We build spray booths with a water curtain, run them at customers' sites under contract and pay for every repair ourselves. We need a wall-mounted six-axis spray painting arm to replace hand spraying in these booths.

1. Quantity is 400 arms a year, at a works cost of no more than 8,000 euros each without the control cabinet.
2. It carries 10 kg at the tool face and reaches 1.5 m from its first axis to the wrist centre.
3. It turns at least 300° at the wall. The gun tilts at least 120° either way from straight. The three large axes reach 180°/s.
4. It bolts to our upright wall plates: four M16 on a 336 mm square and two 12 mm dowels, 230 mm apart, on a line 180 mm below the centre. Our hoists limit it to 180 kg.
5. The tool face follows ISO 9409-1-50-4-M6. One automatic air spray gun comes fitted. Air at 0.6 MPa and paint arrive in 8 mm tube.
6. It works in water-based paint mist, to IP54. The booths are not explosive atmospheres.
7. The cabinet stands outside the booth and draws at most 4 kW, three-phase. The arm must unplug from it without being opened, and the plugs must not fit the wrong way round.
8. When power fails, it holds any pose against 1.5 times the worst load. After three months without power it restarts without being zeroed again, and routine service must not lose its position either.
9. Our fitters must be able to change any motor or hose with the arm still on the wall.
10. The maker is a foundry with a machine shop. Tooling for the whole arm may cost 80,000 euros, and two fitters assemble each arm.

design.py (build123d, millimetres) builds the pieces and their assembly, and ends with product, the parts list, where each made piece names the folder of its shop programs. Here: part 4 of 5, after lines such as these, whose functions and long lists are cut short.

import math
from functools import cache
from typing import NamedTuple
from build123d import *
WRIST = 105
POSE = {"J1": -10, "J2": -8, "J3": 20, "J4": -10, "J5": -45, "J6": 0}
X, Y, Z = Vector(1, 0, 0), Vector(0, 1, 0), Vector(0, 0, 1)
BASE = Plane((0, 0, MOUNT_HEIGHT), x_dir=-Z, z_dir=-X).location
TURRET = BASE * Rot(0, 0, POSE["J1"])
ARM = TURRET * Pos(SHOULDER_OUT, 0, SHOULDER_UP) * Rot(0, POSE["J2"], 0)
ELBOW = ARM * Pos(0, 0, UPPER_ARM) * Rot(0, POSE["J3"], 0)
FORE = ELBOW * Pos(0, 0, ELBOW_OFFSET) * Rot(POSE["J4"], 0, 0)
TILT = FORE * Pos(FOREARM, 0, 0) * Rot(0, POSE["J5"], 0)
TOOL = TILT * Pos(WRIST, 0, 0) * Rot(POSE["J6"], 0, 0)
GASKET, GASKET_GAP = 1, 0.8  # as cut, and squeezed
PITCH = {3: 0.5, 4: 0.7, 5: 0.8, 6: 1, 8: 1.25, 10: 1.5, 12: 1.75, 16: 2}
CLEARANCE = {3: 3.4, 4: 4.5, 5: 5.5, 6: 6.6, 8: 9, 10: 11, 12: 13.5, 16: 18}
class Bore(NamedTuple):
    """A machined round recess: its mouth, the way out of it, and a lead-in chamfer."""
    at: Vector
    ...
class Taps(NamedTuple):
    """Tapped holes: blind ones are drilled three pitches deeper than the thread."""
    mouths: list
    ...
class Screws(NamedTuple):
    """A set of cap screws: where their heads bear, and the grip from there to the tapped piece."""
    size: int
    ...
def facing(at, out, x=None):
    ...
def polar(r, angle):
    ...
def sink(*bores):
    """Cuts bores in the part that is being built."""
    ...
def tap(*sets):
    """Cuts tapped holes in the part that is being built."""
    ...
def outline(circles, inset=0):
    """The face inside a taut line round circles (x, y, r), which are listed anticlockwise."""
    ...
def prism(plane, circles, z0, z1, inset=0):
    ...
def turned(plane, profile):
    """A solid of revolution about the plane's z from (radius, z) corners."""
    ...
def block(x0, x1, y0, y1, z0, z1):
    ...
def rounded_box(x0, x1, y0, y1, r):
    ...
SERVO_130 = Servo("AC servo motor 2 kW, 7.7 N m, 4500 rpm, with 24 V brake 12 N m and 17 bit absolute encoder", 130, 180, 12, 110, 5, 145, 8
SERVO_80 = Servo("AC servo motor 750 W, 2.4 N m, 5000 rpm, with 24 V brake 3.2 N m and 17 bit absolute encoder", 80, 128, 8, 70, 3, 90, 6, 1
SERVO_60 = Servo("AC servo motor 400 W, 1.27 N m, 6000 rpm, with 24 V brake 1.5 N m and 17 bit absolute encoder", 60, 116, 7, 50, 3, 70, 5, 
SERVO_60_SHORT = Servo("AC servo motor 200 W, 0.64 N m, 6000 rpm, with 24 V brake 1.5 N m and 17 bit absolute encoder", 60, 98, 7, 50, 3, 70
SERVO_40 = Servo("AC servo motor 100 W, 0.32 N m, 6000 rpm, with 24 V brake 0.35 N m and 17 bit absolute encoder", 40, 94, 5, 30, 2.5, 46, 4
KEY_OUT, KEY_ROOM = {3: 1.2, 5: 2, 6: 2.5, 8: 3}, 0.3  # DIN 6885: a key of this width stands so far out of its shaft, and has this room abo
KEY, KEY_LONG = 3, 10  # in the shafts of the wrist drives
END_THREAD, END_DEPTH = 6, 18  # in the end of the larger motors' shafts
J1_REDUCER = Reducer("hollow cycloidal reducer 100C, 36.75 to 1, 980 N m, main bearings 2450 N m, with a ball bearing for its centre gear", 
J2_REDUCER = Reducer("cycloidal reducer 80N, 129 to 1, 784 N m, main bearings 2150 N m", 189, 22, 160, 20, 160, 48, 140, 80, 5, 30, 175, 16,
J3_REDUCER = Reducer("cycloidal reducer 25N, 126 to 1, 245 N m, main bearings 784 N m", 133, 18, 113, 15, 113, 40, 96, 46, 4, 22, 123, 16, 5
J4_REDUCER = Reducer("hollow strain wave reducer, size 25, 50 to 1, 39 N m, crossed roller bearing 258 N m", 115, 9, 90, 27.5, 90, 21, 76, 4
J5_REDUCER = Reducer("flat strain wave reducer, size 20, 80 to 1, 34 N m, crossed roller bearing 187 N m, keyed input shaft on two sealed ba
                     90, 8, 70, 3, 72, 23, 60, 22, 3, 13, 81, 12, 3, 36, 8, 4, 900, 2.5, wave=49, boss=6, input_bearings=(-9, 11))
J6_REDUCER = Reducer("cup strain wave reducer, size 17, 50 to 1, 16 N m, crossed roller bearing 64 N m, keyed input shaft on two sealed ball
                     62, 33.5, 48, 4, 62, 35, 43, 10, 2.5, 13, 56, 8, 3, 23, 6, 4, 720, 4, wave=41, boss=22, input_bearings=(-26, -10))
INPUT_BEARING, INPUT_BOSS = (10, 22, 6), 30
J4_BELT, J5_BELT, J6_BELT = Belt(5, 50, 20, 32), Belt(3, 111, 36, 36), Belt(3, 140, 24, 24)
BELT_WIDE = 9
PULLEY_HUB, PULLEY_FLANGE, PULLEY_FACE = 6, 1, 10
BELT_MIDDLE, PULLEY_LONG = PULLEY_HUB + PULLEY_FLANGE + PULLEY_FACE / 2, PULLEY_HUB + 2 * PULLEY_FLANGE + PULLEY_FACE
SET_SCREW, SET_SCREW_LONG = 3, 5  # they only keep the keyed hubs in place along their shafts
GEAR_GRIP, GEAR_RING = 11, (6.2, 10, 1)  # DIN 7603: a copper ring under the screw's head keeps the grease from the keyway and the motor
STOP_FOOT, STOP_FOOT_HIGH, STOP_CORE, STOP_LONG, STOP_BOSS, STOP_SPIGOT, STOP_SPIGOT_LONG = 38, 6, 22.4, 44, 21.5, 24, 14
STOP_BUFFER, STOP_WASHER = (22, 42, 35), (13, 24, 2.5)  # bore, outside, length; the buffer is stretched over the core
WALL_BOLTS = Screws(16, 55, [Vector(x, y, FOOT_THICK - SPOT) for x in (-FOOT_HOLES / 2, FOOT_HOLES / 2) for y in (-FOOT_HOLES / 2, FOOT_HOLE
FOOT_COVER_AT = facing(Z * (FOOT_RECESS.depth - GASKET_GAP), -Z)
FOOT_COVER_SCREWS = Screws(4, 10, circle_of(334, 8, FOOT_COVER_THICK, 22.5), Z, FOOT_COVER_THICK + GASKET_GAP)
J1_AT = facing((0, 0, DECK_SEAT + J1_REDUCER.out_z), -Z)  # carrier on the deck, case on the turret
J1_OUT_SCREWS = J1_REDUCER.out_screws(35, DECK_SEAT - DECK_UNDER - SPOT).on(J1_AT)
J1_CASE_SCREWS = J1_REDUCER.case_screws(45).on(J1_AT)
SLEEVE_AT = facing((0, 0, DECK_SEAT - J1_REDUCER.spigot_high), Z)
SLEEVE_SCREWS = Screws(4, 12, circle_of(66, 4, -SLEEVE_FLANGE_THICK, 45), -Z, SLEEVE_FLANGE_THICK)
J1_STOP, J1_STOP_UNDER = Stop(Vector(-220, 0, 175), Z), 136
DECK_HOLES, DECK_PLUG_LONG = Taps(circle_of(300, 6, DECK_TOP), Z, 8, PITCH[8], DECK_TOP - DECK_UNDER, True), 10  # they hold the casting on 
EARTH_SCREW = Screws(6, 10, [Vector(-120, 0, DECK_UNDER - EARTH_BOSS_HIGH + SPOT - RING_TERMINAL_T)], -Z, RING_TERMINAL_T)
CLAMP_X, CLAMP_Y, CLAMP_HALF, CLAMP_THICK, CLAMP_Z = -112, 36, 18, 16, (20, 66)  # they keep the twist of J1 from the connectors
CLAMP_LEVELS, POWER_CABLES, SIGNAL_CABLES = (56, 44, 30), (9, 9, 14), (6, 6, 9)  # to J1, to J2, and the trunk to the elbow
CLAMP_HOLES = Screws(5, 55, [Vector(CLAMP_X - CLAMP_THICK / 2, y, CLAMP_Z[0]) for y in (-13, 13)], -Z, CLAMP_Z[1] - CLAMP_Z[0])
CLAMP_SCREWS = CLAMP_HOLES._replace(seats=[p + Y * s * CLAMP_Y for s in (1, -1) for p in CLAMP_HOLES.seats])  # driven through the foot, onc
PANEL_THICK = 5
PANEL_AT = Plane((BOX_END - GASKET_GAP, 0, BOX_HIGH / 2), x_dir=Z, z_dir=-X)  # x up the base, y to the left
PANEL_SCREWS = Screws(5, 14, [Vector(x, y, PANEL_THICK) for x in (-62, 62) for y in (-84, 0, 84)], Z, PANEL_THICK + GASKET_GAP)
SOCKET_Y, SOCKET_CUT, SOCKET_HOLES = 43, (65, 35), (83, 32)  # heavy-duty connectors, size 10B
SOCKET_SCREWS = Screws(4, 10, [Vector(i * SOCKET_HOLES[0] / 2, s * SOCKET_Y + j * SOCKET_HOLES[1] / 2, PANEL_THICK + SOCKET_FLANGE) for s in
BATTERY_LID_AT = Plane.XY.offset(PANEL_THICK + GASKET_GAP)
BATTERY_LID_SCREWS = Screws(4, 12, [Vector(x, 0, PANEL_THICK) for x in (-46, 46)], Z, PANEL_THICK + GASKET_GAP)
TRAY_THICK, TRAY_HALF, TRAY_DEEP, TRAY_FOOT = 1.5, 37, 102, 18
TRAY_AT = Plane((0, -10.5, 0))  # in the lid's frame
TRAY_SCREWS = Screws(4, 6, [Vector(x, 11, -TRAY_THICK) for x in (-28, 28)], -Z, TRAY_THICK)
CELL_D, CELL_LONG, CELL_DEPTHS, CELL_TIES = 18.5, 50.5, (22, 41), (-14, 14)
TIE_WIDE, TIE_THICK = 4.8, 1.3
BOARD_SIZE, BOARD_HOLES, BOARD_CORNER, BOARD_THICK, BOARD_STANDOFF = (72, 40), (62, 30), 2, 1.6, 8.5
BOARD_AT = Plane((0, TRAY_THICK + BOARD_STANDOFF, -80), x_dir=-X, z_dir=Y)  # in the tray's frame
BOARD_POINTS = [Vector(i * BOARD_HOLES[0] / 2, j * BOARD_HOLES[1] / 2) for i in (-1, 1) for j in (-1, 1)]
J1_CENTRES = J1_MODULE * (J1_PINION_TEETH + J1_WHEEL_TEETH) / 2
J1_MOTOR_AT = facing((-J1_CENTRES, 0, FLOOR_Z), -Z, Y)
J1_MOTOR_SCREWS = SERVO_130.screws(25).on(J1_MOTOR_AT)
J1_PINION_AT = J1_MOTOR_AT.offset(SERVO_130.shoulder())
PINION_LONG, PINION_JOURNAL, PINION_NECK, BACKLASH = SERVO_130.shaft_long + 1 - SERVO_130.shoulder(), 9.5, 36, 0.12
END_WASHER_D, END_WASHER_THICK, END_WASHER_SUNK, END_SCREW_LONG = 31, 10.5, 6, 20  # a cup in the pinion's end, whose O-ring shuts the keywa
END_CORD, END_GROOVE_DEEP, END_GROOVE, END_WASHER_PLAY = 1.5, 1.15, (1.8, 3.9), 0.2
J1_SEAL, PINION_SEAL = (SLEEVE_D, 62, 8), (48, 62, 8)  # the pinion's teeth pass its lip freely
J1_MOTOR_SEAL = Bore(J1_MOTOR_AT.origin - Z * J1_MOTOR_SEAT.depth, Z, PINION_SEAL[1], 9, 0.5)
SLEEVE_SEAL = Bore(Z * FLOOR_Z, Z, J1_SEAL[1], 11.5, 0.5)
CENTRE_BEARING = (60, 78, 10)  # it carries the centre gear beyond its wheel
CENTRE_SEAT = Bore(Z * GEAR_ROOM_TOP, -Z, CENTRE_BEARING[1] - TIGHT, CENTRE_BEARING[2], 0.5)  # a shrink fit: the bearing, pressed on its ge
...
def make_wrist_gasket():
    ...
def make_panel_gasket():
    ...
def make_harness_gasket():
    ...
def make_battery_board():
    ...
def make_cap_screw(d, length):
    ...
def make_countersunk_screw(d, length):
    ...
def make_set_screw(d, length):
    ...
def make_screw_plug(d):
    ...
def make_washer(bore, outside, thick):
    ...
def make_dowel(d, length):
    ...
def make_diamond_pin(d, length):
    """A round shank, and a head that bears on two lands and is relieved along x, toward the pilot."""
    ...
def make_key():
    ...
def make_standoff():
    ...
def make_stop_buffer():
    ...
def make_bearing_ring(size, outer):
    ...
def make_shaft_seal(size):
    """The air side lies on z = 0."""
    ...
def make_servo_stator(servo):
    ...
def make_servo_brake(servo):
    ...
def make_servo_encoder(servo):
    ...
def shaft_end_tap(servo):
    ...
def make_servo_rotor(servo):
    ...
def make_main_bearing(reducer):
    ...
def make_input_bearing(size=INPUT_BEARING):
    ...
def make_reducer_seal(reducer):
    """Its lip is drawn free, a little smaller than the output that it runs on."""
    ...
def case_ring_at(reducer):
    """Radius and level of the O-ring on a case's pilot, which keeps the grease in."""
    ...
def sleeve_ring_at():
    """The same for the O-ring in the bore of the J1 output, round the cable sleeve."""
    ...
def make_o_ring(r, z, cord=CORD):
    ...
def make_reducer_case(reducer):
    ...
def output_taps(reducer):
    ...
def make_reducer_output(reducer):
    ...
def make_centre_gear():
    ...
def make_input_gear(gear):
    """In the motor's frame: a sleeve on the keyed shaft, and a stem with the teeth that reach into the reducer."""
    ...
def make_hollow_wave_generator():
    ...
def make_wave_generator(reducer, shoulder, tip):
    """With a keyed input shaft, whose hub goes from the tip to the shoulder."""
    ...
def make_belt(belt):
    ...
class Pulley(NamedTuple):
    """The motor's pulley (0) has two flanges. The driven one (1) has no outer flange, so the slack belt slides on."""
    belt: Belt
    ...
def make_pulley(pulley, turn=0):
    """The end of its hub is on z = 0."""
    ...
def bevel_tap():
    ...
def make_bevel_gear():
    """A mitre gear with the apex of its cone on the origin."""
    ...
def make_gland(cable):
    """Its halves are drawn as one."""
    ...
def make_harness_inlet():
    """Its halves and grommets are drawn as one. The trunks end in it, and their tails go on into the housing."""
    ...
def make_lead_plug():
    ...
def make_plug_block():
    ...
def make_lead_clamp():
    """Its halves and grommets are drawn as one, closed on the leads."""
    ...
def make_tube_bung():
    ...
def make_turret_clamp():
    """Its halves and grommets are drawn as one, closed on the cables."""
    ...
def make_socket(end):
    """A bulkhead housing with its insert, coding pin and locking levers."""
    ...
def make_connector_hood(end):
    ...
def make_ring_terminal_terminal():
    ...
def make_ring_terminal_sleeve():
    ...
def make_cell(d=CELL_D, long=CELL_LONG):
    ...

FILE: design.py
def make_tie(circles, wide, head):
    """A cable tie drawn tight round circles, with its head on one of them at (which, angle)."""
    (x, y, r), angle = circles[head[0]], head[1]
    with BuildPart() as tie:
        extrude(pierced(outline(circles, -TIE_THICK), circles), amount=wide / 2, both=True)
        with Locations(Pos(x, y) * Rot(0, 0, angle) * Pos(r + 2.8, 0)):
            Box(5, 7, wide + 3)
    return tie.part


def fitting(at, out, d=FITTING_D):
    """A push-in fitting that stands out of a valve."""
    return turned(facing(at, out), [(0, -1), (d / 2, -1), (d / 2, FITTING_LONG - 4), (d / 2 - 1.5, FITTING_LONG - 4), (d / 2 - 1.5, FITTING_LONG - 2), (d / 2, FITTING_LONG - 2), (d / 2, FITTING_LONG), (0, FITTING_LONG)])


def make_manifold():
    with BuildPart() as manifold:
        add(prism(Plane.XY, rounded_box(-44, 44, -MANIFOLD_HALF, MANIFOLD_HALF, 3), 0, MANIFOLD_THICK))
        add([fitting(Vector(x, s * MANIFOLD_HALF, MANIFOLD_THICK - 10), Y * s, 14) for x in MANIFOLD_PORTS for s in (-1, 1)])
        sink(*MANIFOLD_SCREWS.holes())
    return manifold.part


def make_hose_cleat():
    with BuildPart() as cleat:
        add(prism(Plane.XY, rounded_box(-27, 27, -8, 8, 4), 0, CLEAT_HIGH))
        sink(*[Bore(Vector(x, 8, CLEAT_HIGH / 2), Y, HOSE_D, 16) for x in CLEAT_WAYS], *[Bore(Vector(p.X, 0), -Z, CLEARANCE[4], CLEAT_HIGH) for p in CLEAT_SCREWS.seats[:2]])
    return cleat.part


def make_cable_clamp(cables):
    """Its halves and grommets are drawn as one, closed on the cables."""
    with BuildPart() as clamp:
        add(prism(Plane.YZ, rounded_box(-CLAMP_HALF, CLAMP_HALF, *CLAMP_Z, 3), CLAMP_X - CLAMP_THICK, CLAMP_X))
        sink(*[Bore(Vector(CLAMP_X, 0, z), X, d, CLAMP_THICK) for z, d in zip(CLAMP_LEVELS, cables)], *CLAMP_HOLES.holes())
    return clamp.part


def valve_taps():
    return Taps([Vector(x, 0) for x in VALVE_HOLES], -Z, 4, PITCH[4], 9, True)


def make_air_valve():
    with BuildPart() as valve:
        add([block(-20, 20, -15, 15, 0, VALVE_THICK), prism(Plane.YZ, rounded_box(-11, 11, 3, VALVE_THICK - 5, 3), 20, COIL_TOP), block(24, COIL_TOP - 4, -10, 10, VALVE_THICK - 5, VALVE_THICK + 14)])
        add([fitting(Vector(0, y), -Z) for y in VALVE_OUTLETS] + [fitting(Z * VALVE_THICK, Z, 14)])
        tap(valve_taps())
    return valve.part


def make_paint_regulator():
    with BuildPart() as regulator:
        add(prism(Plane.XY, rounded_box(-20, 22, -18, 18, 3), 0, VALVE_THICK))
        add(turned(facing(Z * VALVE_THICK / 2, X), [(0, 22), (24, 22), (24, 32), (20, 33), (10, 52), (4, 52), (4, 62), (13, 62), (13, 74), (0, 76)]))
        add([fitting(Vector(), -Z, 13), fitting(Z * VALVE_THICK, Z, 16)])
        tap(valve_taps())
    return regulator.part


def make_trigger_valve():
    with BuildPart() as valve:
        add(prism(Plane.XY, rounded_box(-20, 20, -43, 12, 3), 0, TRIGGER_THICK))
        add([fitting(Vector(x, y), -Z) for x, y in TRIGGER_PORTS])
        add([turned(facing(Vector(x, -43, TRIGGER_THICK / 2), -Y), [(0, 0), (5, 0), (5, 10), (2.5, 10), (2.5, 18), (6, 18), (6, 26), (0, 26)]) for x in (1, 14)])  # atomising and fan air
        sink(*TRIGGER_SCREWS.holes())
    return valve.part


def make_gun_body():
    axis = Plane((GUN_AXIS, 0, 0))
    with BuildPart() as gun:
        add([prism(Plane.XY, rounded_box(GUN_AXIS - GUN_HALF, GUN_AXIS + GUN_HALF, -GUN_HALF, GUN_HALF, 5), -22, 27), prism(Plane.XY, rounded_box(GUN_AXIS, GUN_SET_SCREW.mouths[0].X, -12, 12, 3), -GUN_LUG, 0),
             turned(axis, [(0, -48), (17, -48), (20, -45), (20, -22), (15, -22), (15, GUN_TIP - 22), (0, GUN_TIP - 22)])])
        add([fitting(Vector(GUN_AXIS + GUN_HALF - 1, y, z), X, 10) for y, z in GUN_AIR_PORTS] + [fitting(Vector(GUN_AXIS + 13, 0, GUN_PAINT_PORT), X, 13)])
        sink(Bore(Z * -GUN_LUG, -Z, ROD_D + 0.1, GUN_LUG))
        tap(GUN_SET_SCREW._replace(depth=9))
    return gun.part


def make_gun_air_cap():
    with BuildPart() as cap:
        add(turned(Plane((GUN_AXIS, 0, GUN_TIP)), [(0, -22), (18, -22), (18, -12), (14, -9), (4, -8), (2, -5), (0.6, -5), (0.6, -12), (0, -12)]))
        add([prism(facing((GUN_AXIS, 0, GUN_TIP), X, Y), [(s * 10, -10, 4), (s * 11, -2.5, 2.5)], -4, 4) for s in (-1, 1)])  # horns
    return cap.part


def make_gun_knob():
    with BuildPart() as knob:
        add(turned(Plane((GUN_AXIS, 0, -48)), [(0, 0), (6, 0), (6, -6), (10, -6), (10, -18), (9, -19), (0, -19)]))
    return knob.part


# ================================================================ where the pieces sit
def seat(frame, *planes):
    for plane in planes:
        frame = frame * plane.location
    return frame


def mouth(frame, bore, depth=0):
    """In a bore, so far under its mouth, looking out of it."""
    return seat(frame, facing(bore.at - bore.out * depth, bore.out))


def pin_at(j):
    """On the floor of the pin hole in a reducer's output, with x away from its axis."""
    hole = REDUCERS[j].pin_hole()
    return seat(OUTPUT[j], facing(hole.at - Z * hole.depth, Z, Vector(hole.at.X, hole.at.Y)))


def mouths(frame, *sets):
    return [seat(frame, facing(p, t.out)) for t in sets for p in t.mouths]


def set_screw_at(frame, hole, tip, length=SET_SCREW_LONG):
    return seat(frame, facing(hole.out * (tip + length) + Z * hole.mouths[0].Z, hole.out))


def gasket_at(frame):
    return frame * Pos(0, 0, -(GASKET + GASKET_GAP) / 2)


def stop_at(frame, stop):
    return seat(frame, facing(stop.at, stop.out))


def key_at(frame, shaft, z):
    return seat(frame, facing(Vector(shaft / 2 + KEY_OUT[KEY] - KEY, 0, z + KEY_LONG / 2), X))


FLIP = Rot(180, 0, 0)
PANEL, ARM_PLATE, BRACKET, REAR = seat(BASE, PANEL_AT), seat(ARM, ARM_PLATE_AT), seat(ELBOW, BRACKET_AT), seat(ELBOW, REAR_COVER_AT)
GUN, TRIGGER, VALVE, REGULATOR, MANIFOLD = seat(HOLDER, GUN_AT), seat(HOLDER, TRIGGER_AT), seat(BRACKET, VALVE_AT), seat(BRACKET, REGULATOR_AT), seat(TURRET, MANIFOLD_AT)
REDUCER = {1: seat(TURRET, J1_AT), 2: seat(TURRET, J2_AT), 3: seat(ELBOW, J3_AT), 4: seat(ELBOW, J4_AT), 5: seat(FORE, J5_AT), 6: seat(TILT, J6_AT)}
OUTPUT = {1: seat(BASE, J1_AT), 2: seat(ARM, J2_OUT_AT), 3: seat(ARM, J3_OUT_AT), 4: seat(FORE, facing(X * J4_SEAT_X, X)), 5: seat(TILT, J5_OUT_AT), 6: seat(TOOL, facing(J6_AT.origin - X * WRIST, X))}
MOTOR = {1: seat(TURRET, J1_MOTOR_AT), 2: seat(TURRET, J2_MOTOR_AT), 3: seat(ELBOW, J3_MOTOR_AT), 4: seat(ELBOW, J4_MOTOR_AT), 5: seat(FORE, J5_MOTOR_AT), 6: seat(FORE, J6_MOTOR_AT)}
SERVOS = {1: SERVO_130, 2: SERVO_130, 3: SERVO_80, 4: SERVO_60, 5: SERVO_60_SHORT, 6: SERVO_40}
REDUCERS = {1: J1_REDUCER, 2: J2_REDUCER, 3: J3_REDUCER, 4: J4_REDUCER, 5: J5_REDUCER, 6: J6_REDUCER}
MOUNTS = {4: (ELBOW, J4_MOUNT), 5: (FORE, J5_MOUNT), 6: (FORE, J6_MOUNT)}
ROTOR = MOTOR | {j: seat(frame, mount.rotor_at()) for j, (frame, mount) in MOUNTS.items()}
BELT = {j: seat(frame, mount.belt_at) for j, (frame, mount) in MOUNTS.items()}
CROSS = seat(TILT, facing(Vector(), -Y))  # the J6 drive crosses the wrist on the J5 axis
DRIVEN = {4: seat(ELBOW, J4_MOUNT.driven_at()), 5: seat(FORE, J5_MOUNT.driven_at()), 6: CROSS * Pos(0, 0, -CHEEK_Y)}
MOTOR_PULLEY = {j: Pulley(mount.belt, 0, mount.servo.shaft, mount.servo.key) for j, (_, mount) in MOUNTS.items()}
DRIVEN_PULLEY = {4: Pulley(J4_BELT, 1, J4_INPUT_D, KEY), 5: Pulley(J5_BELT, 1, INPUT_BEARING[0], KEY, hub=False), 6: Pulley(J6_BELT, 1, SMALL_BEARING[0], KEY)}
CROSS_SHAFT = CROSS * Pos(0, 0, SHAFT_TIP)
KEYS = [key_at(seat(ELBOW, J4_INPUT_AT), J4_INPUT_D, J4_INPUT_KEY), *[key_at(CROSS_SHAFT, SMALL_BEARING[0], z) for z in CROSS_KEYS]]
J6_PULLEY_TURN = POSE["J5"] + math.degrees(math.asin(J6_MOTOR_DROP / J6_BELT.centres()))
J6_BEVEL = seat(TILT, facing(Vector(), X)) * Rot(0, 0, 180 / BEVEL_TEETH)
J5_SHOULDER = J5_AT.origin.Y - J5_BELT_AT.origin.Y - PULLEY_HUB
PINION = seat(TURRET, J1_PINION_AT)
PINION_CUP = PINION * Pos(0, 0, PINION_LONG - END_WASHER_SUNK)
STOPS = [(BASE, J1_STOP), (TURRET, J2_STOP), (ELBOW, J3_STOP)]
GLANDS = mouths(TURRET, TURRET_GLANDS) + mouths(ARM_PLATE, ARM_PLATE_GLANDS) + mouths(ARM, ARM_GLANDS)[::-1]  # power, signal, power, ...
INLET, GUARD, FOOT_COVER = seat(ELBOW, INLET_AT), seat(ELBOW, GUARD_AT), seat(BASE, FOOT_COVER_AT)
LID, TRAY = seat(PANEL, BATTERY_LID_AT), seat(PANEL, BATTERY_LID_AT, TRAY_AT)
SOCKETS = [PANEL * Pos(0, y, PANEL_THICK) for y in (SOCKET_Y, -SOCKET_Y)]

CELLS = [seat(TRAY, facing((0, TRAY_THICK + CELL_D / 2, -depth), X)) for depth in CELL_DEPTHS]
CELL_TIE = [(TRAY_THICK + CELL_D / 2, CELL_DEPTHS[0], CELL_D / 2), (TRAY_THICK + CELL_D / 2, CELL_DEPTHS[1], CELL_D / 2), (1, CELL_DEPTHS[1] + CELL_D / 2 - 1, 1), (1, CELL_DEPTHS[0] - CELL_D / 2 + 1, 1)]
BUNDLE = Vector(0, *polar(TUBE_D / 2 + BUNDLE_R, BUNDLE_ANGLE))
HOSE_TIE = [(0, 0, TUBE_D / 2), (BUNDLE.Y, BUNDLE.Z, BUNDLE_R)]
J1_LEADS = [(-20.5, 0), (-22, -7.5)]  # against the motor's housing
MOTOR_TIE = [(*J1_LEADS[0], POWER_CABLES[0] / 2)] + [(x - J1_CENTRES, y, 2) for x, y in (polar(68.7, 22.5 + 45 * k) for k in range(8))]
EARTH = seat(BASE, facing(EARTH_SCREW.taps().mouths[0], -Z, -X))
BOARD = seat(TRAY, BOARD_AT)
BOARD_SCREWS = Screws(3, 6, [p + Z * BOARD_THICK for p in BOARD_POINTS], Z, BOARD_THICK)

# name: body, frame, screws; thread lock also seals the tapped holes that go through an outer wall
FASTENED = {
    "Wall bolt": ("base", BASE, WALL_BOLTS),
    "J1 output screw, thread lock": ("base", BASE, J1_OUT_SCREWS),
    "Sleeve screw": ("base", seat(BASE, SLEEVE_AT), SLEEVE_SCREWS),
    "J1 stop screw, thread lock": ("base", BASE, J1_STOP.screw()),
    "Earth screw": ("base", BASE, EARTH_SCREW),
    "Cable clamp screw": ("base", BASE, CLAMP_SCREWS),
    "Panel screw": ("base", PANEL, PANEL_SCREWS),
    "Socket screw, thread lock": ("base", PANEL, SOCKET_SCREWS),
    "Tray screw, thread lock": ("base", TRAY, TRAY_SCREWS),
    "Battery lid screw": ("base", LID, BATTERY_LID_SCREWS),
    "Foot cover screw": ("base", FOOT_COVER, FOOT_COVER_SCREWS),
    "Board screw": ("base", BOARD, BOARD_SCREWS),
    "J1 case screw, thread lock": ("turret", TURRET, J1_CASE_SCREWS),
    "J1 motor screw": ("turret", TURRET, J1_MOTOR_SCREWS),
    "Turret clamp screw": ("turret", TURRET, FRAME_SCREWS),
    "J2 case screw, thread lock": ("turret", TURRET, J2_CASE_SCREWS),
    "J2 motor screw": ("turret", TURRET, J2_MOTOR_SCREWS),
    "J2 stop screw, thread lock": ("turret", TURRET, J2_STOP.screw()),
    "Ring screw, thread lock": ("turret", TURRET, RING_SCREWS),
    "Hood screw": ("turret", seat(TURRET, HOOD_AT), HOOD.screws()),
    "Shoulder cap screw": ("turret", seat(TURRET, SHOULDER_CAP_AT), SHOULDER_CAP.screws()),
    "Manifold screw, thread lock": ("turret", MANIFOLD, MANIFOLD_SCREWS),
    "J2 gear screw, thread lock": ("J2 rotor", MOTOR[2], J2_GEAR.screw()),
    "J2 output screw, thread lock": ("upper arm", ARM, J2_OUT_SCREWS),
    "J3 output screw, thread lock": ("upper arm", ARM, J3_OUT_SCREWS),
    "Shoulder lid screw": ("upper arm", seat(ARM, SHOULDER_HUB.lid_at()), SHOULDER_HUB.lid_screws()),
    "Elbow lid screw": ("upper arm", seat(ARM, ELBOW_HUB.lid_at()), ELBOW_HUB.lid_screws()),
    "Harness cover screw": ("upper arm", ARM_PLATE, ARM_PLATE_SCREWS),
    "Cleat screw, thread lock": ("upper arm", ARM_PLATE, CLEAT_SCREWS),
    "J3 gear screw, thread lock": ("J3 rotor", MOTOR[3], J3_GEAR.screw()),
    "J3 case screw, thread lock": ("elbow", ELBOW, J3_CASE_SCREWS),
    "J3 motor screw": ("elbow", ELBOW, J3_MOTOR_SCREWS),
    "J3 stop screw, thread lock": ("elbow", ELBOW, J3_STOP.screw()),
    "Elbow cap screw": ("elbow", seat(ELBOW, ELBOW_CAP_AT), ELBOW_CAP.screws()),
    "J4 case screw, thread lock": ("elbow", ELBOW, J4_CASE_SCREWS),
    "J4 motor screw": ("elbow", MOTOR[4], J4_MOUNT.motor_screws()),
    "J4 plate screw": ("elbow", MOTOR[4], J4_PLATE_SCREWS),
    "Bearing cap screw": ("elbow", seat(ELBOW, NOSE_AT), NOSE_SCREWS),
    "Rear cover screw": ("elbow", REAR, REAR_COVER.screws()),
    "Plug block screw": ("elbow", GUARD, JUNCTION_SCREWS),
    "Lead clamp screw": ("elbow", GUARD, LEAD_CLAMP_SCREWS),
    "Guard screw": ("elbow", GUARD, GUARD_SCREWS),
    "Inlet screw": ("elbow", INLET, INLET_SCREWS),
    "Bracket screw, thread lock": ("elbow", BRACKET, BRACKET_SCREWS),
    "Valve screw": ("elbow", BRACKET, VALVE_SCREWS),
    "J4 input screw, thread lock": ("J4 input", seat(ELBOW, J4_INPUT_AT), J4_INPUT_SCREWS),
    "J4 output screw, thread lock": ("forearm", seat(FORE, SHAFT_AT), SHAFT_SCREWS),
    "Tube rear screw": ("forearm", seat(FORE, TUBE_AT), TUBE_REAR_SCREWS),
    "Tube front screw": ("forearm", seat(FORE, TUBE_AT), TUBE_FRONT_SCREWS),
    "J5 case screw, thread lock": ("forearm", FORE, J5_CASE_SCREWS),
    "J5 motor screw": ("forearm", MOTOR[5], J5_MOUNT.motor_screws()),
    "J5 plate screw": ("forearm", MOTOR[5], J5_PLATE_SCREWS),
    "J6 motor screw": ("forearm", MOTOR[6], J6_MOUNT.motor_screws()),
    "J6 plate screw": ("forearm", MOTOR[6], J6_PLATE_SCREWS),
    "Left wrist cover screw": ("forearm", seat(FORE, WRIST_COVERS_AT[0]), WRIST_COVER.screws()),
    "Right wrist cover screw": ("forearm", seat(FORE, WRIST_COVERS_AT[1]), WRIST_COVER.screws()),
    "J5 output screw, thread lock": ("tilting body", TILT, J5_OUT_SCREWS),
    "Trunnion screw": ("tilting body", seat(TILT, TRUNNION_AT), TRUNNION_SCREWS),
    "J6 case screw, thread lock": ("tilting body", TILT, J6_CASE_SCREWS),
    "J6 output screw, thread lock": ("tool", HOLDER, FLANGE_SCREWS),
    "Gun plate screw": ("tool", HOLDER, GUN_PLATE_SCREWS),
    "Post screw": ("tool", HOLDER, POST_SCREWS),
    "Post clamp screw": ("tool", HOLDER, POST_CLAMP),
    "Trigger valve screw": ("tool", TRIGGER, TRIGGER_SCREWS),
}


def fastened(name):
    """Each screw of a set, with its place."""
    _, frame, screws = FASTENED[name]
    return [(seat(frame, facing(p, screws.out)), make_cap_screw(screws.size, screws.length)) for p in screws.seats]


if __name__ == "__main__":
    wrist_cover, wrist_gasket, bevel_gear, limit_block, stop_buffer = make_wrist_cover(), make_wrist_gasket(), make_bevel_gear(), make_limit_block(), make_stop_buffer()
    washer, set_screw = make_washer(4.3, 9, WASHER), make_set_screw(SET_SCREW, SET_SCREW_LONG)
    assembly = Compound(children=[
        # base, connector panel and encoder battery
        BASE * make_base(),  # Base-1
        seat(BASE, SLEEVE_AT) * make_j1_cable_sleeve(),  # J1 cable sleeve-1
        *[stop_at(*stop) * limit_block for stop in STOPS],  # Limit block
        *[stop_at(*stop) * Pos(0, 0, STOP_FOOT_HIGH) * stop_buffer for stop in STOPS],  # Stop buffer
        *[stop_at(*stop) * Pos(0, 0, STOP_LONG - STOP_WASHER[2]) * make_washer(*STOP_WASHER) for stop in STOPS],  # Stop washer
        *[at * Pos(0, 0, -1) * make_set_screw(DECK_HOLES.size, DECK_PLUG_LONG) for at in mouths(BASE, DECK_HOLES)],  # Deck plug
        EARTH * make_ring_terminal_terminal(),  # Earth lug-1
        EARTH * make_ring_terminal_sleeve(),  # Earth lug sleeve-1
        BASE * Pos(0, CLAMP_Y) * make_cable_clamp(POWER_CABLES),  # Power cable clamp-1
        BASE * Pos(0, -CLAMP_Y) * make_cable_clamp(SIGNAL_CABLES),  # Signal cable clamp-1
        PANEL * make_connector_panel(),  # Connector panel-1
        gasket_at(PANEL) * make_panel_gasket(),  # Panel gasket-1
        SOCKETS[0] * make_socket(1),  # Connector socket-1
        SOCKETS[1] * make_socket(-1),  # Signal socket-1
        SOCKETS[0] * make_connector_hood(1),  # Connector hood-1
        SOCKETS[1] * make_connector_hood(-1),  # Signal hood-1
        FOOT_COVER * make_foot_cover(),  # Foot cover-1
        gasket_at(FOOT_COVER) * make_foot_gasket(),  # Foot gasket-1
        LID * make_battery_lid(),  # Battery lid-1
        gasket_at(LID) * make_battery_gasket(),  # Battery gasket-1
        TRAY * make_cell_tray(),  # Cell tray-1
        *[at * make_cell() for at in CELLS],  # Backup cell
        *[seat(TRAY, facing((x, 0, 0), -X, Y)) * make_tie(CELL_TIE, TIE_WIDE, (1, 90)) for x in CELL_TIES],  # Cell tie
        *[BOARD * Pos(p - Z * (BOARD_STANDOFF + TRAY_THICK)) * make_standoff() for p in BOARD_POINTS],  # Standoff
        BOARD * make_battery_board(),  # Battery board-1
        # turret with the J1 and J2 drives
        TURRET * make_turret(),  # Turret-1
        seat(TURRET, HOOD_AT) * make_turret_hood(),  # Turret hood-1
        gasket_at(seat(TURRET, HOOD_AT)) * make_hood_gasket(),  # Hood gasket-1
        seat(TURRET, SHOULDER_CAP_AT) * make_shoulder_cap(),  # Shoulder cap-1
        gasket_at(seat(TURRET, SHOULDER_CAP_AT)) * make_shoulder_gasket(),  # Shoulder gasket-1
        REDUCER[1] * make_centre_gear(),  # J1 centre gear-1
        mouth(TURRET, CENTRE_SEAT, CENTRE_SEAT.depth) * make_bearing_ring(CENTRE_BEARING, True),  # J1 gear bearing outer ring-1
        mouth(TURRET, CENTRE_SEAT, CENTRE_SEAT.depth) * make_bearing_ring(CENTRE_BEARING, False),  # J1 gear bearing inner ring-1
        PINION * make_j1_pinion(),  # J1 pinion-1
        PINION_CUP * make_pinion_washer(),  # Pinion washer-1
        PINION_CUP * make_o_ring(END_WASHER_D / 2 - END_GROOVE_DEEP + END_CORD / 2, sum(END_GROOVE) / 2, END_CORD),  # Pinion O-ring-1
        PINION_CUP * Pos(0, 0, END_WASHER_THICK) * make_countersunk_screw(END_THREAD, END_SCREW_LONG),  # Pinion screw, thread lock-1
        mouth(TURRET, SLEEVE_SEAL, SLEEVE_SEAL.depth - J1_SEAL[2]) * FLIP * make_shaft_seal(J1_SEAL),  # J1 shaft seal-1
        mouth(TURRET, J1_MOTOR_SEAL, J1_MOTOR_SEAL.depth - PINION_SEAL[2]) * FLIP * make_shaft_seal(PINION_SEAL),  # Pinion seal-1
        TURRET * make_turret_clamp(),  # Turret cable clamp-1
        TURRET * Pos(0, 0, MOTOR_TIE_Z) * make_tie(MOTOR_TIE, TIE_WIDE, (7, 292.5)),  # Motor tie-1
        MOTOR[2] * make_input_gear(J2_GEAR),  # J2 input gear-1
        MOTOR[2] * Pos(0, 0, J2_GEAR.seat_z()) * make_washer(*GEAR_RING),  # Gear sealing ring-1
        mouth(TURRET, J2_SEAL, J2_SEAL.depth - J2_GEAR.seal[2]) * FLIP * make_shaft_seal(J2_GEAR.seal),  # J2 shaft seal-1
        *[at * make_screw_plug(J1_PLUGS.size) for at in mouths(TURRET, J1_PLUGS)],  # J1 grease plug
        *[at * make_screw_plug(J2_PLUGS.size) for at in mouths(TURRET, J2_PLUGS) + mouths(ELBOW, *J3_PLUGS) + mouths(TILT, TAIL_PLUG)],  # Grease plug
        *[at * make_gland(POWER_TRUNK) for at in GLANDS[0::2]],  # Power gland
        *[at * make_gland(SIGNAL_TRUNK) for at in GLANDS[1::2]],  # Signal gland
        MANIFOLD * make_manifold(),  # Hose manifold-1
        # upper arm
        ARM * make_upper_arm(),  # Upper arm-1
        seat(ARM, SHOULDER_HUB.ring_at()) * make_j2_load_ring(),  # J2 load ring-1
        seat(ARM, ELBOW_HUB.ring_at()) * make_j3_load_ring(),  # J3 load ring-1
        seat(ARM, SHOULDER_HUB.lid_at()) * make_shoulder_lid(),  # Shoulder lid-1
        seat(ARM, ELBOW_HUB.lid_at()) * make_elbow_lid(),  # Elbow lid-1
        ARM_PLATE * make_harness_cover(),  # Harness cover-1
        gasket_at(ARM_PLATE) * make_harness_gasket(),  # Harness gasket-1
        *[ARM_PLATE * Pos(0, z, ARM_PLATE_THICK) * make_hose_cleat() for z in CLEAT_Z],  # Hose cleat
        # elbow with the J3 and J4 drives
        ELBOW * make_elbow_housing(),  # Elbow housing-1
        seat(ELBOW, ELBOW_CAP_AT) * make_elbow_cap(),  # Elbow cap-1
        gasket_at(seat(ELBOW, ELBOW_CAP_AT)) * make_elbow_gasket(),  # Elbow gasket-1
        REAR * make_elbow_rear_cover(),  # Elbow rear cover-1
        gasket_at(REAR) * make_rear_gasket(),  # Rear gasket-1
        GUARD * make_belt_guard(),  # Belt guard-1
        *[GUARD * Pos(p.X, p.Y, -SPACER[2]) * make_washer(*SPACER) for p in GUARD_SCREWS.seats],  # Guard spacer
        *[GUARD * Pos(p) * make_liner_bush() for p in GUARD_BUSHES],  # Liner bush
        GUARD * make_lead_clamp(),  # Lead clamp-1
        GUARD * make_plug_block(),  # Plug block-1
        *[GUARD * Pos(p) * make_lead_plug() for p in JUNCTION_PLUGS],  # Lead plug
        INLET * make_harness_inlet(),  # Harness inlet-1
        MOTOR[3] * make_input_gear(J3_GEAR),  # J3 input gear-1
        MOTOR[3] * Pos(0, 0, J3_GEAR.seat_z()) * make_washer(*GEAR_RING),  # Gear sealing ring-2
        mouth(ELBOW, J3_SEAL, J3_SEAL.depth) * make_shaft_seal(J3_GEAR.seal),  # J3 shaft seal-1
        REDUCER[4] * make_hollow_wave_generator(),  # J4 wave generator-1
        seat(ELBOW, J4_INPUT_AT) * make_j4_input_shaft(),  # J4 input shaft-1
        mouth(ELBOW, J4_REAR_BEARING, J4_REAR_BEARING.depth) * make_bearing_ring(J4_INPUT_BEARING, True),  # J4 input bearing outer ring-1
        mouth(ELBOW, J4_REAR_BEARING, J4_REAR_BEARING.depth) * make_bearing_ring(J4_INPUT_BEARING, False),  # J4 input bearing inner ring-1
        seat(ELBOW, NOSE_AT) * make_j4_bearing_cap(),  # J4 bearing cap-1
        seat(ELBOW, NOSE_AT.offset(NOSE_BEARING_Z)) * make_bearing_ring(NOSE_BEARING, True),  # J4 support bearing outer ring-1
        seat(ELBOW, NOSE_AT.offset(NOSE_BEARING_Z)) * make_bearing_ring(NOSE_BEARING, False),  # J4 support bearing inner ring-1
        seat(ELBOW, NOSE_AT.offset(NOSE_SEAL_Z + NOSE_SEAL[2])) * FLIP * make_shaft_seal(NOSE_SEAL),  # J4 shaft seal-1
        BRACKET * make_valve_bracket(),  # Valve bracket-1
        VALVE * make_air_valve(),  # Solenoid valve-1
        REGULATOR * make_paint_regulator(),  # Paint regulator-1
        # forearm and wrist
        seat(FORE, SHAFT_AT) * make_j4_shaft(),  # J4 shaft-1
        seat(FORE, SHAFT_AT.offset(SHAFT_WEB - LINER_LIP - LINER_LONG)) * make_cable_liner(),  # Cable liner-1
        seat(FORE, TUBE_AT) * make_forearm_tube(),  # Forearm tube-1
        *[mouth(seat(FORE, TUBE_AT), hole, hole.depth) * make_dowel(*TUBE_PIN) for hole in TUBE_PIN_HOLES],  # Tube dowel
        seat(FORE, facing(X * BUNG_X, X, Y)) * make_tube_bung(),  # Tube bung-1
        *[seat(FORE, facing(X * x, X, Y)) * make_tie(HOSE_TIE, TIE_WIDE, (0, 30)) for x in TIE_X],  # Hose tie
        FORE * make_wrist_housing(),  # Wrist housing-1
        *[seat(FORE, at) * wrist_cover for at in WRIST_COVERS_AT],  # Wrist cover
        *[gasket_at(seat(FORE, at)) * wrist_gasket for at in WRIST_COVERS_AT],  # Wrist gasket
        REDUCER[5] * make_wave_generator(J5_REDUCER, J5_SHOULDER, J5_SHOULDER + PULLEY_HUB - PULLEY_LONG),  # J5 wave generator-1
        TILT * make_tilting_body(),  # Tilting body-1
        seat(TILT, TRUNNION_AT) * make_trunnion(),  # Trunnion-1
        mouth(FORE, CHEEK_SEAT, CHEEK_SEAT.depth - CHEEK_SEAL[2]) * FLIP * make_shaft_seal(CHEEK_SEAL),  # J5 support seal-1
        mouth(FORE, CHEEK_SEAT, CHEEK_BEARING[2]) * make_bearing_ring(CHEEK_BEARING, True),  # J5 support bearing outer ring-1
        mouth(FORE, CHEEK_SEAT, CHEEK_BEARING[2]) * make_bearing_ring(CHEEK_BEARING, False),  # J5 support bearing inner ring-1
        *[CROSS * Pos(0, 0, z) * make_bearing_ring(SMALL_BEARING, True) for z in CROSS_BEARINGS],  # Cross shaft bearing outer ring
        *[CROSS * Pos(0, 0, z) * make_bearing_ring(SMALL_BEARING, False) for z in CROSS_BEARINGS],  # Cross shaft bearing inner ring
        CROSS_SHAFT * make_cross_shaft(),  # Cross shaft-1
        CROSS * Pos(0, 0, CROSS_BEARINGS[1] - 1) * FLIP * make_shaft_seal(CROSS_SEAL),  # Cross shaft seal-1
        *[at * make_key() for at in KEYS],  # Shaft key
        *[at * bevel_gear for at in (CROSS, J6_BEVEL)],  # Bevel gear
        *[set_screw_at(at, bevel_tap(), SMALL_BEARING[0] / 2) * set_screw for at in (CROSS, J6_BEVEL)],  # Bevel set screw, thread lock
        J6_BEVEL * Pos(0, 0, J6_AT.origin.X) * make_wave_generator(J6_REDUCER, BEVEL_BACK - J6_AT.origin.X, SHAFT_TIP - J6_AT.origin.X),  # J6 wave generator-1
        HOLDER * make_tool_flange(),  # Tool flange-1
        # belt stages
        MOTOR[4] * make_j4_motor_plate(),  # J4 motor plate-1
        MOTOR[5] * make_j5_motor_plate(),  # J5 motor plate-1
        MOTOR[6] * make_j6_motor_plate(),  # J6 motor plate-1
        BELT[4] * Pos(0, 0, BELT_MIDDLE) * make_belt(J4_BELT),  # J4 belt-1
        BELT[4] * make_pulley(MOTOR_PULLEY[4]),  # J4 motor pulley-1
        DRIVEN[4] * make_pulley(DRIVEN_PULLEY[4]),  # J4 driven pulley-1
        *[MOTOR[4] * Pos(p - Z * WASHER) * washer for p in J4_PLATE_SCREWS.seats],  # J4 plate washer
        BELT[5] * Pos(0, 0, BELT_MIDDLE) * make_belt(J5_BELT),  # J5 belt-1
        BELT[5] * make_pulley(MOTOR_PULLEY[5]),  # J5 motor pulley-1
        DRIVEN[5] * make_pulley(DRIVEN_PULLEY[5]),  # J5 driven pulley-1
        *[MOTOR[5] * Pos(p - Z * WASHER) * washer for p in J5_PLATE_SCREWS.seats],  # J5 plate washer
        seat(MOTOR[5], facing((WRIST_CELL_X, 0, MOTOR_PLATE + WRIST_CELL[0] / 2), Y)) * make_cell(*WRIST_CELL),  # Wrist cell-1
        *[seat(MOTOR[5], facing((0, y, 0), Y, Z)) * make_tie(WRIST_CELL_TIE, TIE_WIDE, (0, 90)) for y in WRIST_CELL_TIES],  # Wrist cell tie
        BELT[6] * Pos(0, 0, BELT_MIDDLE) * make_belt(J6_BELT),  # J6 belt-1
        BELT[6] * make_pulley(MOTOR_PULLEY[6]),  # J6 motor pulley-1
        DRIVEN[6] * make_pulley(DRIVEN_PULLEY[6], J6_PULLEY_TURN),  # J6 driven pulley-1
        *[MOTOR[6] * Pos(p - Z * WASHER) * washer for p in J6_PLATE_SCREWS.seats],  # J6 plate washer
        *[set_screw_at(BELT[j], pulley.tap(), pulley.bore / 2) * set_screw for j, pulley in MOTOR_PULLEY.items()],  # Motor pulley set screw, thread lock
        *[set_screw_at(DRIVEN[j], pulley.tap(), pulley.bore / 2) * set_screw for j, pulley in DRIVEN_PULLEY.items()],  # Driven pulley set screw, thread lock

        # motors
        MOTOR[1] * make_servo_stator(SERVOS[1]),  # J1 motor stator-1
        ROTOR[1] * make_servo_rotor(SERVOS[1]),  # J1 motor rotor-1
        MOTOR[1] * make_servo_brake(SERVOS[1]),  # J1 motor brake-1
        MOTOR[1] * make_servo_encoder(SERVOS[1]),  # J1 motor encoder-1
        MOTOR[2] * make_servo_stator(SERVOS[2]),  # J2 motor stator-1
        ROTOR[2] * make_servo_rotor(SERVOS[2]),  # J2 motor rotor-1
        MOTOR[2] * make_servo_brake(SERVOS[2]),  # J2 motor brake-1
        MOTOR[2] * make_servo_encoder(SERVOS[2]),  # J2 motor encoder-1
        MOTOR[3] * make_servo_stator(SERVOS[3]),  # J3 motor stator-1
        ROTOR[3] * make_servo_rotor(SERVOS[3]),  # J3 motor rotor-1
        MOTOR[3] * make_servo_brake(SERVOS[3]),  # J3 motor brake-1
        MOTOR[3] * make_servo_encoder(SERVOS[3]),  # J3 motor encoder-1
        MOTOR[4] * make_servo_stator(SERVOS[4]),  # J4 motor stator-1
        ROTOR[4] * make_servo_rotor(SERVOS[4]),  # J4 motor rotor-1
        MOTOR[4] * make_servo_brake(SERVOS[4]),  # J4 motor brake-1
        MOTOR[4] * make_servo_encoder(SERVOS[4]),  # J4 motor encoder-1
        MOTOR[5] * make_servo_stator(SERVOS[5]),  # J5 motor stator-1
        ROTOR[5] * make_servo_rotor(SERVOS[5]),  # J5 motor rotor-1
        MOTOR[5] * make_servo_brake(SERVOS[5]),  # J5 motor brake-1
        MOTOR[5] * make_servo_encoder(SERVOS[5]),  # J5 motor encoder-1
        MOTOR[6] * make_servo_stator(SERVOS[6]),  # J6 motor stator-1
        ROTOR[6] * make_servo_rotor(SERVOS[6]),  # J6 motor rotor-1
        MOTOR[6] * make_servo_brake(SERVOS[6]),  # J6 motor brake-1
        MOTOR[6] * make_servo_encoder(SERVOS[6]),  # J6 motor encoder-1
        # reducers
        REDUCER[1] * make_reducer_case(J1_REDUCER),  # J1 reducer case-1
        OUTPUT[1] * make_reducer_output(J1_REDUCER),  # J1 reducer output-1
        *[REDUCER[1] * Pos(0, 0, z) * make_main_bearing(J1_REDUCER) for z in J1_REDUCER.bearing_levels()],  # J1 main bearing
        REDUCER[1] * make_reducer_seal(J1_REDUCER),  # J1 reducer seal-1
        REDUCER[2] * make_reducer_case(J2_REDUCER),  # J2 reducer case-1
        OUTPUT[2] * make_reducer_output(J2_REDUCER),  # J2 reducer output-1
        *[REDUCER[2] * Pos(0, 0, z) * make_main_bearing(J2_REDUCER) for z in J2_REDUCER.bearing_levels()],  # J2 main bearing
        REDUCER[2] * make_reducer_seal(J2_REDUCER),  # J2 reducer seal-1
        REDUCER[3] * make_reducer_case(J3_REDUCER),  # J3 reducer case-1
        OUTPUT[3] * make_reducer_output(J3_REDUCER),  # J3 reducer output-1
        *[REDUCER[3] * Pos(0, 0, z) * make_main_bearing(J3_REDUCER) for z in J3_REDUCER.bearing_levels()],  # J3 main bearing
        REDUCER[3] * make_reducer_seal(J3_REDUCER),  # J3 reducer seal-1
        REDUCER[4] * make_reducer_case(J4_REDUCER),  # J4 reducer case-1
        OUTPUT[4] * make_reducer_output(J4_REDUCER),  # J4 reducer output-1
        *[REDUCER[4] * Pos(0, 0, z) * make_main_bearing(J4_REDUCER) for z in J4_REDUCER.bearing_levels()],  # J4 main bearing
        REDUCER[4] * make_reducer_seal(J4_REDUCER),  # J4 reducer seal-1
        REDUCER[5] * make_reducer_case(J5_REDUCER),  # J5 reducer case-1
        OUTPUT[5] * make_reducer_output(J5_REDUCER),  # J5 reducer output-1
        *[REDUCER[5] * Pos(0, 0, z) * make_main_bearing(J5_REDUCER) for z in J5_REDUCER.bearing_levels()],  # J5 main bearing
        REDUCER[5] * make_reducer_seal(J5_REDUCER),  # J5 reducer seal-1
        REDUCER[6] * make_reducer_case(J6_REDUCER),  # J6 reducer case-1
        OUTPUT[6] * make_reducer_output(J6_REDUCER),  # J6 reducer output-1
        *[REDUCER[6] * Pos(0, 0, z) * make_main_bearing(J6_REDUCER) for z in J6_REDUCER.bearing_levels()],  # J6 main bearing
        REDUCER[6] * make_reducer_seal(J6_REDUCER),  # J6 reducer seal-1
        OUTPUT[1] * Pos(0, 0, CARRIER_BEARING_Z) * make_input_bearing(CARRIER_BEARING),  # J1 input bearing-1
        *[REDUCER[5] * Pos(0, 0, z) * make_input_bearing() for z in J5_REDUCER.input_bearings],  # J5 input bearing
        *[REDUCER[6] * Pos(0, 0, z) * make_input_bearing() for z in J6_REDUCER.input_bearings],  # J6 input bearing
        *[pin_at(j) * make_diamond_pin(*REDUCERS[j].pin) for j in (1, 2)],  # Reducer dowel
        pin_at(3) * make_diamond_pin(*J3_REDUCER.pin),  # J3 dowel-1
        REDUCER[1] * make_o_ring(*case_ring_at(J1_REDUCER)),  # J1 case O-ring-1
        REDUCER[2] * make_o_ring(*case_ring_at(J2_REDUCER)),  # J2 case O-ring-1
        REDUCER[3] * make_o_ring(*case_ring_at(J3_REDUCER)),  # J3 case O-ring-1
        OUTPUT[1] * make_o_ring(*sleeve_ring_at()),  # J1 sleeve O-ring-1
        # gun and its holder
        HOLDER * Pos(FLANGE_DOWEL.at - Z * DOWEL_LONG / 2) * make_dowel(FLANGE_DOWEL.d, DOWEL_LONG),  # Flange dowel-1
        HOLDER * make_gun_plate(),  # Gun plate-1
        HOLDER * make_gun_post(),  # Gun post-1
        seat(HOLDER, ROD_AT) * make_gun_rod(),  # Gun rod-1
        TRIGGER * make_trigger_valve(),  # Trigger valve-1
        GUN * make_gun_body(),  # Spray gun body-1
        GUN * make_gun_air_cap(),  # Spray gun air cap-1
        GUN * make_gun_knob(),  # Spray gun needle knob-1
        set_screw_at(GUN, GUN_SET_SCREW, ROD_D / 2, GUN_SET_SCREW.depth) * make_set_screw(GUN_SET_SCREW.size, GUN_SET_SCREW.depth),  # Gun set screw, thread lock-1
        # cap screws
        *[at * screw for at, screw in fastened("Wall bolt")],  # Wall bolt
        *[at * screw for at, screw in fastened("J1 output screw, thread lock")],  # J1 output screw, thread lock
        *[at * screw for at, screw in fastened("Sleeve screw")],  # Sleeve screw
        *[at * screw for at, screw in fastened("J1 stop screw, thread lock")],  # J1 stop screw, thread lock
        *[at * screw for at, screw in fastened("Earth screw")],  # Earth screw
        *[at * screw for at, screw in fastened("Cable clamp screw")],  # Cable clamp screw
        *[at * screw for at, screw in fastened("Panel screw")],  # Panel screw
        *[at * screw for at, screw in fastened("Socket screw, thread lock")],  # Socket screw, thread lock
        *[at * screw for at, screw in fastened("Tray screw, thread lock")],  # Tray screw, thread lock
        *[at * screw for at, screw in fastened("Board screw")],  # Board screw
        *[at * screw for at, screw in fastened("Battery lid screw")],  # Battery lid screw
        *[at * screw for at, screw in fastened("Foot cover screw")],  # Foot cover screw
        *[at * screw for at, screw in fastened("Turret clamp screw")],  # Turret clamp screw
        *[at * screw for at, screw in fastened("J1 case screw, thread lock")],  # J1 case screw, thread lock
        *[at * screw for at, screw in fastened("J1 motor screw")],  # J1 motor screw
        *[at * screw for at, screw in fastened("J2 case screw, thread lock")],  # J2 case screw, thread lock
        *[at * screw for at, screw in fastened("J2 motor screw")],  # J2 motor screw
        *[at * screw for at, screw in fastened("J2 stop screw, thread lock")],  # J2 stop screw, thread lock
        *[at * screw for at, screw in fastened("Ring screw, thread lock")],  # Ring screw, thread lock
        *[at * screw for at, screw in fastened("Hood screw")],  # Hood screw
        *[at * screw for at, screw in fastened("Shoulder cap screw")],  # Shoulder cap screw
        *[at * screw for at, screw in fastened("Manifold screw, thread lock")],  # Manifold screw, thread lock
        *[at * screw for at, screw in fastened("J2 gear screw, thread lock")],  # J2 gear screw, thread lock
        *[at * screw for at, screw in fastened("J2 output screw, thread lock")],  # J2 output screw, thread lock
        *[at * screw for at, screw in fastened("J3 output screw, thread lock")],  # J3 output screw, thread lock
        *[at * screw for at, screw in fastened("Shoulder lid screw")],  # Shoulder lid screw
        *[at * screw for at, screw in fastened("Elbow lid screw")],  # Elbow lid screw
        *[at * screw for at, screw in fastened("Harness cover screw")],  # Harness cover screw
        *[at * screw for at, screw in fastened("Cleat screw, thread lock")],  # Cleat screw, thread lock
        *[at * screw for at, screw in fastened("J3 gear screw, thread lock")],  # J3 gear screw, thread lock
        *[at * screw for at, screw in fastened("J3 case screw, thread lock")],  # J3 case screw, thread lock
        *[at * screw for at, screw in fastened("J3 motor screw")],  # J3 motor screw
        *[at * screw for at, screw in fastened("J3 stop screw, thread lock")],  # J3 stop screw, thread lock
        *[at * screw for at, screw in fastened("Elbow cap screw")],  # Elbow cap screw
        *[at * screw for at, screw in fastened("J4 case screw, thread lock")],  # J4 case screw, thread lock
        *[at * screw for at, screw in fastened("J4 motor screw")],  # J4 motor screw
        *[at * screw for at, screw in fastened("J4 plate screw")],  # J4 plate screw
        *[at * screw for at, screw in fastened("Bearing cap screw")],  # Bearing cap screw
        *[at * screw for at, screw in fastened("Rear cover screw")],  # Rear cover screw
        *[at * screw for at, screw in fastened("Plug block screw")],  # Plug block screw
        *[at * screw for at, screw in fastened("Lead clamp screw")],  # Lead clamp screw
        *[at * screw for at, screw in fastened("Guard screw")],  # Guard screw
        *[at * screw for at, screw in fastened("Inlet screw")],  # Inlet screw
        *[at * screw for at, screw in fastened("Bracket screw, thread lock")],  # Bracket screw, thread lock
        *[at * screw for at, screw in fastened("Valve screw")],  # Valve screw
        *[at * screw for at, screw in fastened("J4 input screw, thread lock")],  # J4 input screw, thread lock
        *[at * screw for at, screw in fastened("J4 output screw, thread lock")],  # J4 output screw, thread lock
        *[at * screw for at, screw in fastened("Tube rear screw")],  # Tube rear screw
        *[at * screw for at, screw in fastened("Tube front screw")],  # Tube front screw
        *[at * screw for at, screw in fastened("J5 case screw, thread lock")],  # J5 case screw, thread lock
        *[at * screw for at, screw in fastened("J5 motor screw")],  # J5 motor screw
        *[at * screw for at, screw in fastened("J5 plate screw")],  # J5 plate screw
        *[at * screw for at, screw in fastened("J6 motor screw")],  # J6 motor screw
        *[at * screw for at, screw in fastened("J6 plate screw")],  # J6 plate screw
        *[at * screw for at, screw in fastened("Left wrist cover screw")],  # Left wrist cover screw
        *[at * screw for at, screw in fastened("Right wrist cover screw")],  # Right wrist cover screw
        *[at * screw for at, screw in fastened("J5 output screw, thread lock")],  # J5 output screw, thread lock
        *[at * screw for at, screw in fastened("Trunnion screw")],  # Trunnion screw
        *[at * screw for at, screw in fastened("J6 case screw, thread lock")],  # J6 case screw, thread lock
        *[at * screw for at, screw in fastened("J6 output screw, thread lock")],  # J6 output screw, thread lock
        *[at * screw for at, screw in fastened("Gun plate screw")],  # Gun plate screw
        *[at * screw for at, screw in fastened("Post screw")],  # Post screw
        *[at * screw for at, screw in fastened("Post clamp screw")],  # Post clamp screw
        *[at * screw for at, screw in fastened("Trigger valve screw")],  # Trigger valve screw
    ])

    # ------------------------------------------------------------ pieces
    RED = "#7e2630 paint"
    A356, AL, STEEL, NBR = "aluminium A356", "aluminium 6061-T6", "alloy steel 42CrMo4", "rubber NBR"

    def xyz(v):
        return [round(c, 4) for c in v]

    def point(frame, *p):
        return (frame * Pos(*p)).position

    def way(frame, direction=Z):
        return xyz(point(frame, direction) - frame.position)

    def tapped(*sets):
        return [{"male": False, "d": t.size, "pitch": t.pitch, "from": xyz(p), "to": xyz(p - t.out * t.depth)} for t in sets for p in t.mouths]

    def stud(d, pitch):
        return [{"male": True, "d": d, "pitch": pitch, "from": [0, 0, 0], "to": [0, 0, -8]}]

    def made(material, finish, *names):
        return {name: {"folder": name.lower().replace(" ", "_"), "material": material, "finish": finish} for name in names}

    def bought(name, material, finish, grams, **more):
        return {"bought": name, "material": material, "finish": finish, "grams": round(grams, 1), **more}

    def bearing(piece, name, grams):
        return {f"{piece} {ring} ring": bought(name, "bearing steel", "ground steel", grams * share) for ring, share in (("outer", 0.6), ("inner", 0.4))}

    def seal(size, grams):
        return bought("rotary shaft seal {} x {} x {}, type A, FKM".format(*size), "rubber FKM", "brown rubber", grams)

    def drive_pieces(j):
        servo, reducer = SERVOS[j], REDUCERS[j]
        motor = lambda share, material, finish, **more: bought(servo.name, material, finish, share * servo.grams, **more)
        gear = lambda share, material="steel", finish="ground steel", **more: bought(reducer.name, material, finish, share * reducer.grams, **more)
        return {f"J{j} motor stator": motor(0.58, "aluminium", "black paint"),
                f"J{j} motor rotor": motor(0.22, "steel", "ground steel", threads=tapped(*[shaft_end_tap(servo)] * servo.end_tapped())),
                f"J{j} motor brake": motor(0.16, "aluminium", "black paint"),
                f"J{j} motor encoder": motor(0.04, "PA6-GF30", "dark grey plastic"),
                f"J{j} reducer case": gear(0.32, finish="blackened steel"),
                f"J{j} reducer output": gear(0.55, threads=tapped(*output_taps(reducer))),
                f"J{j} main bearing": gear(0.025, "bearing steel"),
                f"J{j} reducer seal": gear(0.001, "rubber FKM", "brown rubber"),
                **{name: gear(0.0002, NBR, "black rubber") for name in O_RINGS.get(j, [])},
                **{f"J{j} input bearing": gear(0.012, "bearing steel") for _ in reducer.input_bearings},
                **({"J1 input bearing": gear(0.006, "bearing steel")} if j == 1 else {}),
                INPUTS[j]: gear(0.08, threads=tapped(*[J4_GENERATOR_TAPS] * (j == 4)))}

    def belt_pieces(j):
        belt = MOUNTS[j][1].belt
        pulley = lambda p: bought(f"toothed pulley HTD {belt.pitch}M, {p.teeth()} teeth, {('two flanges', 'one flange')[p.k]}, {'short' if p.hub else 'no'} hub, bored {p.bore} with {p.key} mm keyway and set screw",
                                  "aluminium 6061", "aluminium", 0.0022 * (p.teeth() * belt.pitch) ** 2, threads=tapped(p.tap()))
        return {f"J{j} belt": bought(f"timing belt HTD {belt.pitch}M, {belt.pitch} mm pitch, {BELT_WIDE} wide, endless, {belt.pitch * belt.teeth} long, {belt.teeth} teeth", "rubber", "black rubber", 0.007 * belt.pitch ** 2 * belt.teeth),
                f"J{j} motor pulley": pulley(MOTOR_PULLEY[j]), f"J{j} driven pulley": pulley(DRIVEN_PULLEY[j]), f"J{j} plate washer": {"bought": "ISO7089 M4"}}

    INPUTS = {1: "J1 centre gear", 2: "J2 input gear", 3: "J3 input gear", 4: "J4 wave generator", 5: "J5 wave generator", 6: "J6 wave generator"}
    O_RINGS = {1: ["J1 case O-ring", "J1 sleeve O-ring"], 2: ["J2 case O-ring"], 3: ["J3 case O-ring"]}
    PAINTED_OVER = ("Ring screw, thread lock", "J1 stop screw, thread lock", "Tube rear screw", "Tube front screw")
    TERMINAL = "crimp ring terminal M6, yellow, 4-6 mm2"
    CONNECTOR, SIGNAL_CONNECTOR = [f"heavy-duty connector set size 10B, 42 poles 10 A, {insert} insert in the bulkhead housing, coding pin, IP65, with locking levers" for insert in ("male", "female")]
    PLUG_BLOCK = "coupler block with eight latching plugs of 6 poles, 8 A 600 V, each pair keyed its own way"
    SPRAY_GUN = "automatic air spray gun, 1.0 mm nozzle, air-operated needle, 0.7 MPa"
    pieces = {
        **made("ductile iron", RED, "Base"),
        **made(A356, RED, "Turret", "Turret hood", "Shoulder cap", "Upper arm", "Elbow housing", "Elbow cap", "Elbow rear cover", "Forearm tube", "Wrist housing", "Wrist cover"),
        **made(AL, RED, "J4 bearing cap", "Tilting body"),
        **made("aluminium 5052-H32", RED, "Connector panel", "Harness cover", "Shoulder lid", "Elbow lid", "Battery lid", "Foot cover"),
        **made(STEEL, RED, "J4 shaft"),
        **made(STEEL, "blackened steel", "J1 cable sleeve", "Trunnion", "Cross shaft", "J4 input shaft"),
        **made(STEEL, "nickel", "Tool flange"),
        **made("case-hardening steel 16MnCr5", "ground steel", "J1 pinion"),
        **made(STEEL, "zinc steel", "Limit block"),
        **made("steel C45", "blackened steel", "Pinion washer", "J2 load ring", "J3 load ring"),
        **made("acetal (POM)", "white plastic", "Liner bush"),
        **made("mild steel S235", "zinc steel", "J4 motor plate", "J5 motor plate", "J6 motor plate", "Belt guard"),
        **made("galvanised steel DX51D", "zinc steel", "Cell tray"),
        **made("stainless steel 304", "stainless steel", "Cable liner", "Gun rod", "Valve bracket"),
        **made(AL, "aluminium", "Gun plate", "Gun post"),
        **made(NBR, "black rubber", "Hood gasket", "Shoulder gasket", "Elbow gasket", "Rear gasket", "Wrist gasket", "Panel gasket", "Harness gasket", "Battery gasket", "Foot gasket"),
        **made("FR4", "green plastic", "Battery board"),
        **{name: piece for j in SERVOS for name, piece in drive_pieces(j).items()},
        **{name: piece for j in MOUNTS for name, piece in belt_pieces(j).items()},
        # the press fits of both rings take up more than a normal clearance, so three of these are C3
        **bearing("J4 input bearing", "thin section ball bearing 6806-2RS C3, 30 x 42 x 7", 24),
        **bearing("J4 support bearing", "thin section ball bearing 6815-2RS, 75 x 95 x 10", 150),
        **bearing("J5 support bearing", "thin section ball bearing 6812-2RS C3, 60 x 78 x 10", 103),
        **bearing("J1 gear bearing", "thin section ball bearing 6812 C3, 60 x 78 x 10", 100),
        **{f"Cross shaft bearing {ring} ring": {"bought": "BEARING 6800"} for ring in ("outer", "inner")},
        "J1 shaft seal": seal(J1_SEAL, 25), "J2 shaft seal": seal(J2_GEAR.seal, 26), "J3 shaft seal": seal(J3_GEAR.seal, 16), "J4 shaft seal": seal(NOSE_SEAL, 62),
        "Pinion seal": seal(PINION_SEAL, 22), "Cross shaft seal": seal(CROSS_SEAL, 1.5), "Pinion O-ring": bought(f"O-ring 28 x {END_CORD}, FKM", "rubber FKM", "brown rubber", 0.3),
        "J5 support seal": bought("thin rotary shaft seal G {} x {} x {}, NBR".format(*CHEEK_SEAL), NBR, "black rubber", 8),
        "Gear sealing ring": bought("sealing ring DIN 7603 A {} x {} x {}, soft copper".format(END_THREAD, *GEAR_RING[1:]), "copper", "copper", 0.4),
        "Shaft key": bought(f"parallel key DIN 6885 A {KEY} x {KEY} x {KEY_LONG}", "steel C45", "steel", 0.7),
        **{name: bought("diamond locating pin {} x {}, hardened, with press-fit shank".format(*unit.pin), "steel", "ground steel", grams) for name, unit, grams in (("Reducer dowel", J2_REDUCER, 7), ("J3 dowel", J3_REDUCER, 2.7))},
        "Tube dowel": {"bought": "ISO2338 {}x{}".format(*TUBE_PIN)},
        "Bevel gear": bought(f"mitre gear module {BEVEL_MODULE}, {BEVEL_TEETH} teeth, bore 10 with {KEY} mm keyway, teeth hardened", "steel C45", "blackened steel", 44, threads=tapped(bevel_tap())),
        "Stop buffer": bought("polyurethane buffer sleeve {} x {} x {}, 90 Shore A".format(*STOP_BUFFER), "TPU", "#7e2630 rubber", 42), "Stop washer": {"bought": "ISO7089 M12"},
        "Deck plug": {"bought": f"ISO4026 M{DECK_HOLES.size}x{DECK_PLUG_LONG}"},  # set in sealant
        "Earth lug": bought(TERMINAL, "copper, tinned", "tin", 1.9), "Earth lug sleeve": bought(TERMINAL, "pvc", "yellow plastic", 0.2),
        "J1 grease plug": bought("screw plug DIN908 M10x1 with bonded seal", "mild steel S235", "zinc steel", 7.3, threads=stud(J1_PLUGS.size, PLUG_PITCH)),
        "Grease plug": bought("screw plug DIN908 M8x1 with bonded seal", "mild steel S235", "zinc steel", 4.8, threads=stud(J2_PLUGS.size, PLUG_PITCH)),
        "Power gland": bought(f"split brass EMC cable gland M25 x 1.5, IP65, for {POWER_TRUNK} mm screened cable", "brass", "nickel", 70, threads=stud(GLAND, GLAND_PITCH)),
        "Signal gland": bought(f"split cable gland M25 x 1.5, IP65, for {SIGNAL_TRUNK} mm cable", "PA6", "black plastic", 20, threads=stud(GLAND, GLAND_PITCH)),
        "Harness inlet": bought(f"split 90 degree cable entry with flange and seal, IP65, three grommets for {POWER_TRUNK}, {SIGNAL_TRUNK} and {VALVE_CABLE} mm cable", "PA6", "black plastic", 40),
        "Plug block": bought(PLUG_BLOCK, "PA6", "grey plastic", 25), "Lead plug": bought(PLUG_BLOCK, "PA6", "black plastic", 2),
        "Lead clamp": bought(f"split strain relief frame with four grommets, for {LEAD_POWER[5]} and {LEAD_SIGNAL} mm cable", "PA6", "black plastic", 8),
        "Turret cable clamp": bought("split strain relief frame on a foot, with four grommets for 6 to 14 mm cable", "PA6", "black plastic", 55),
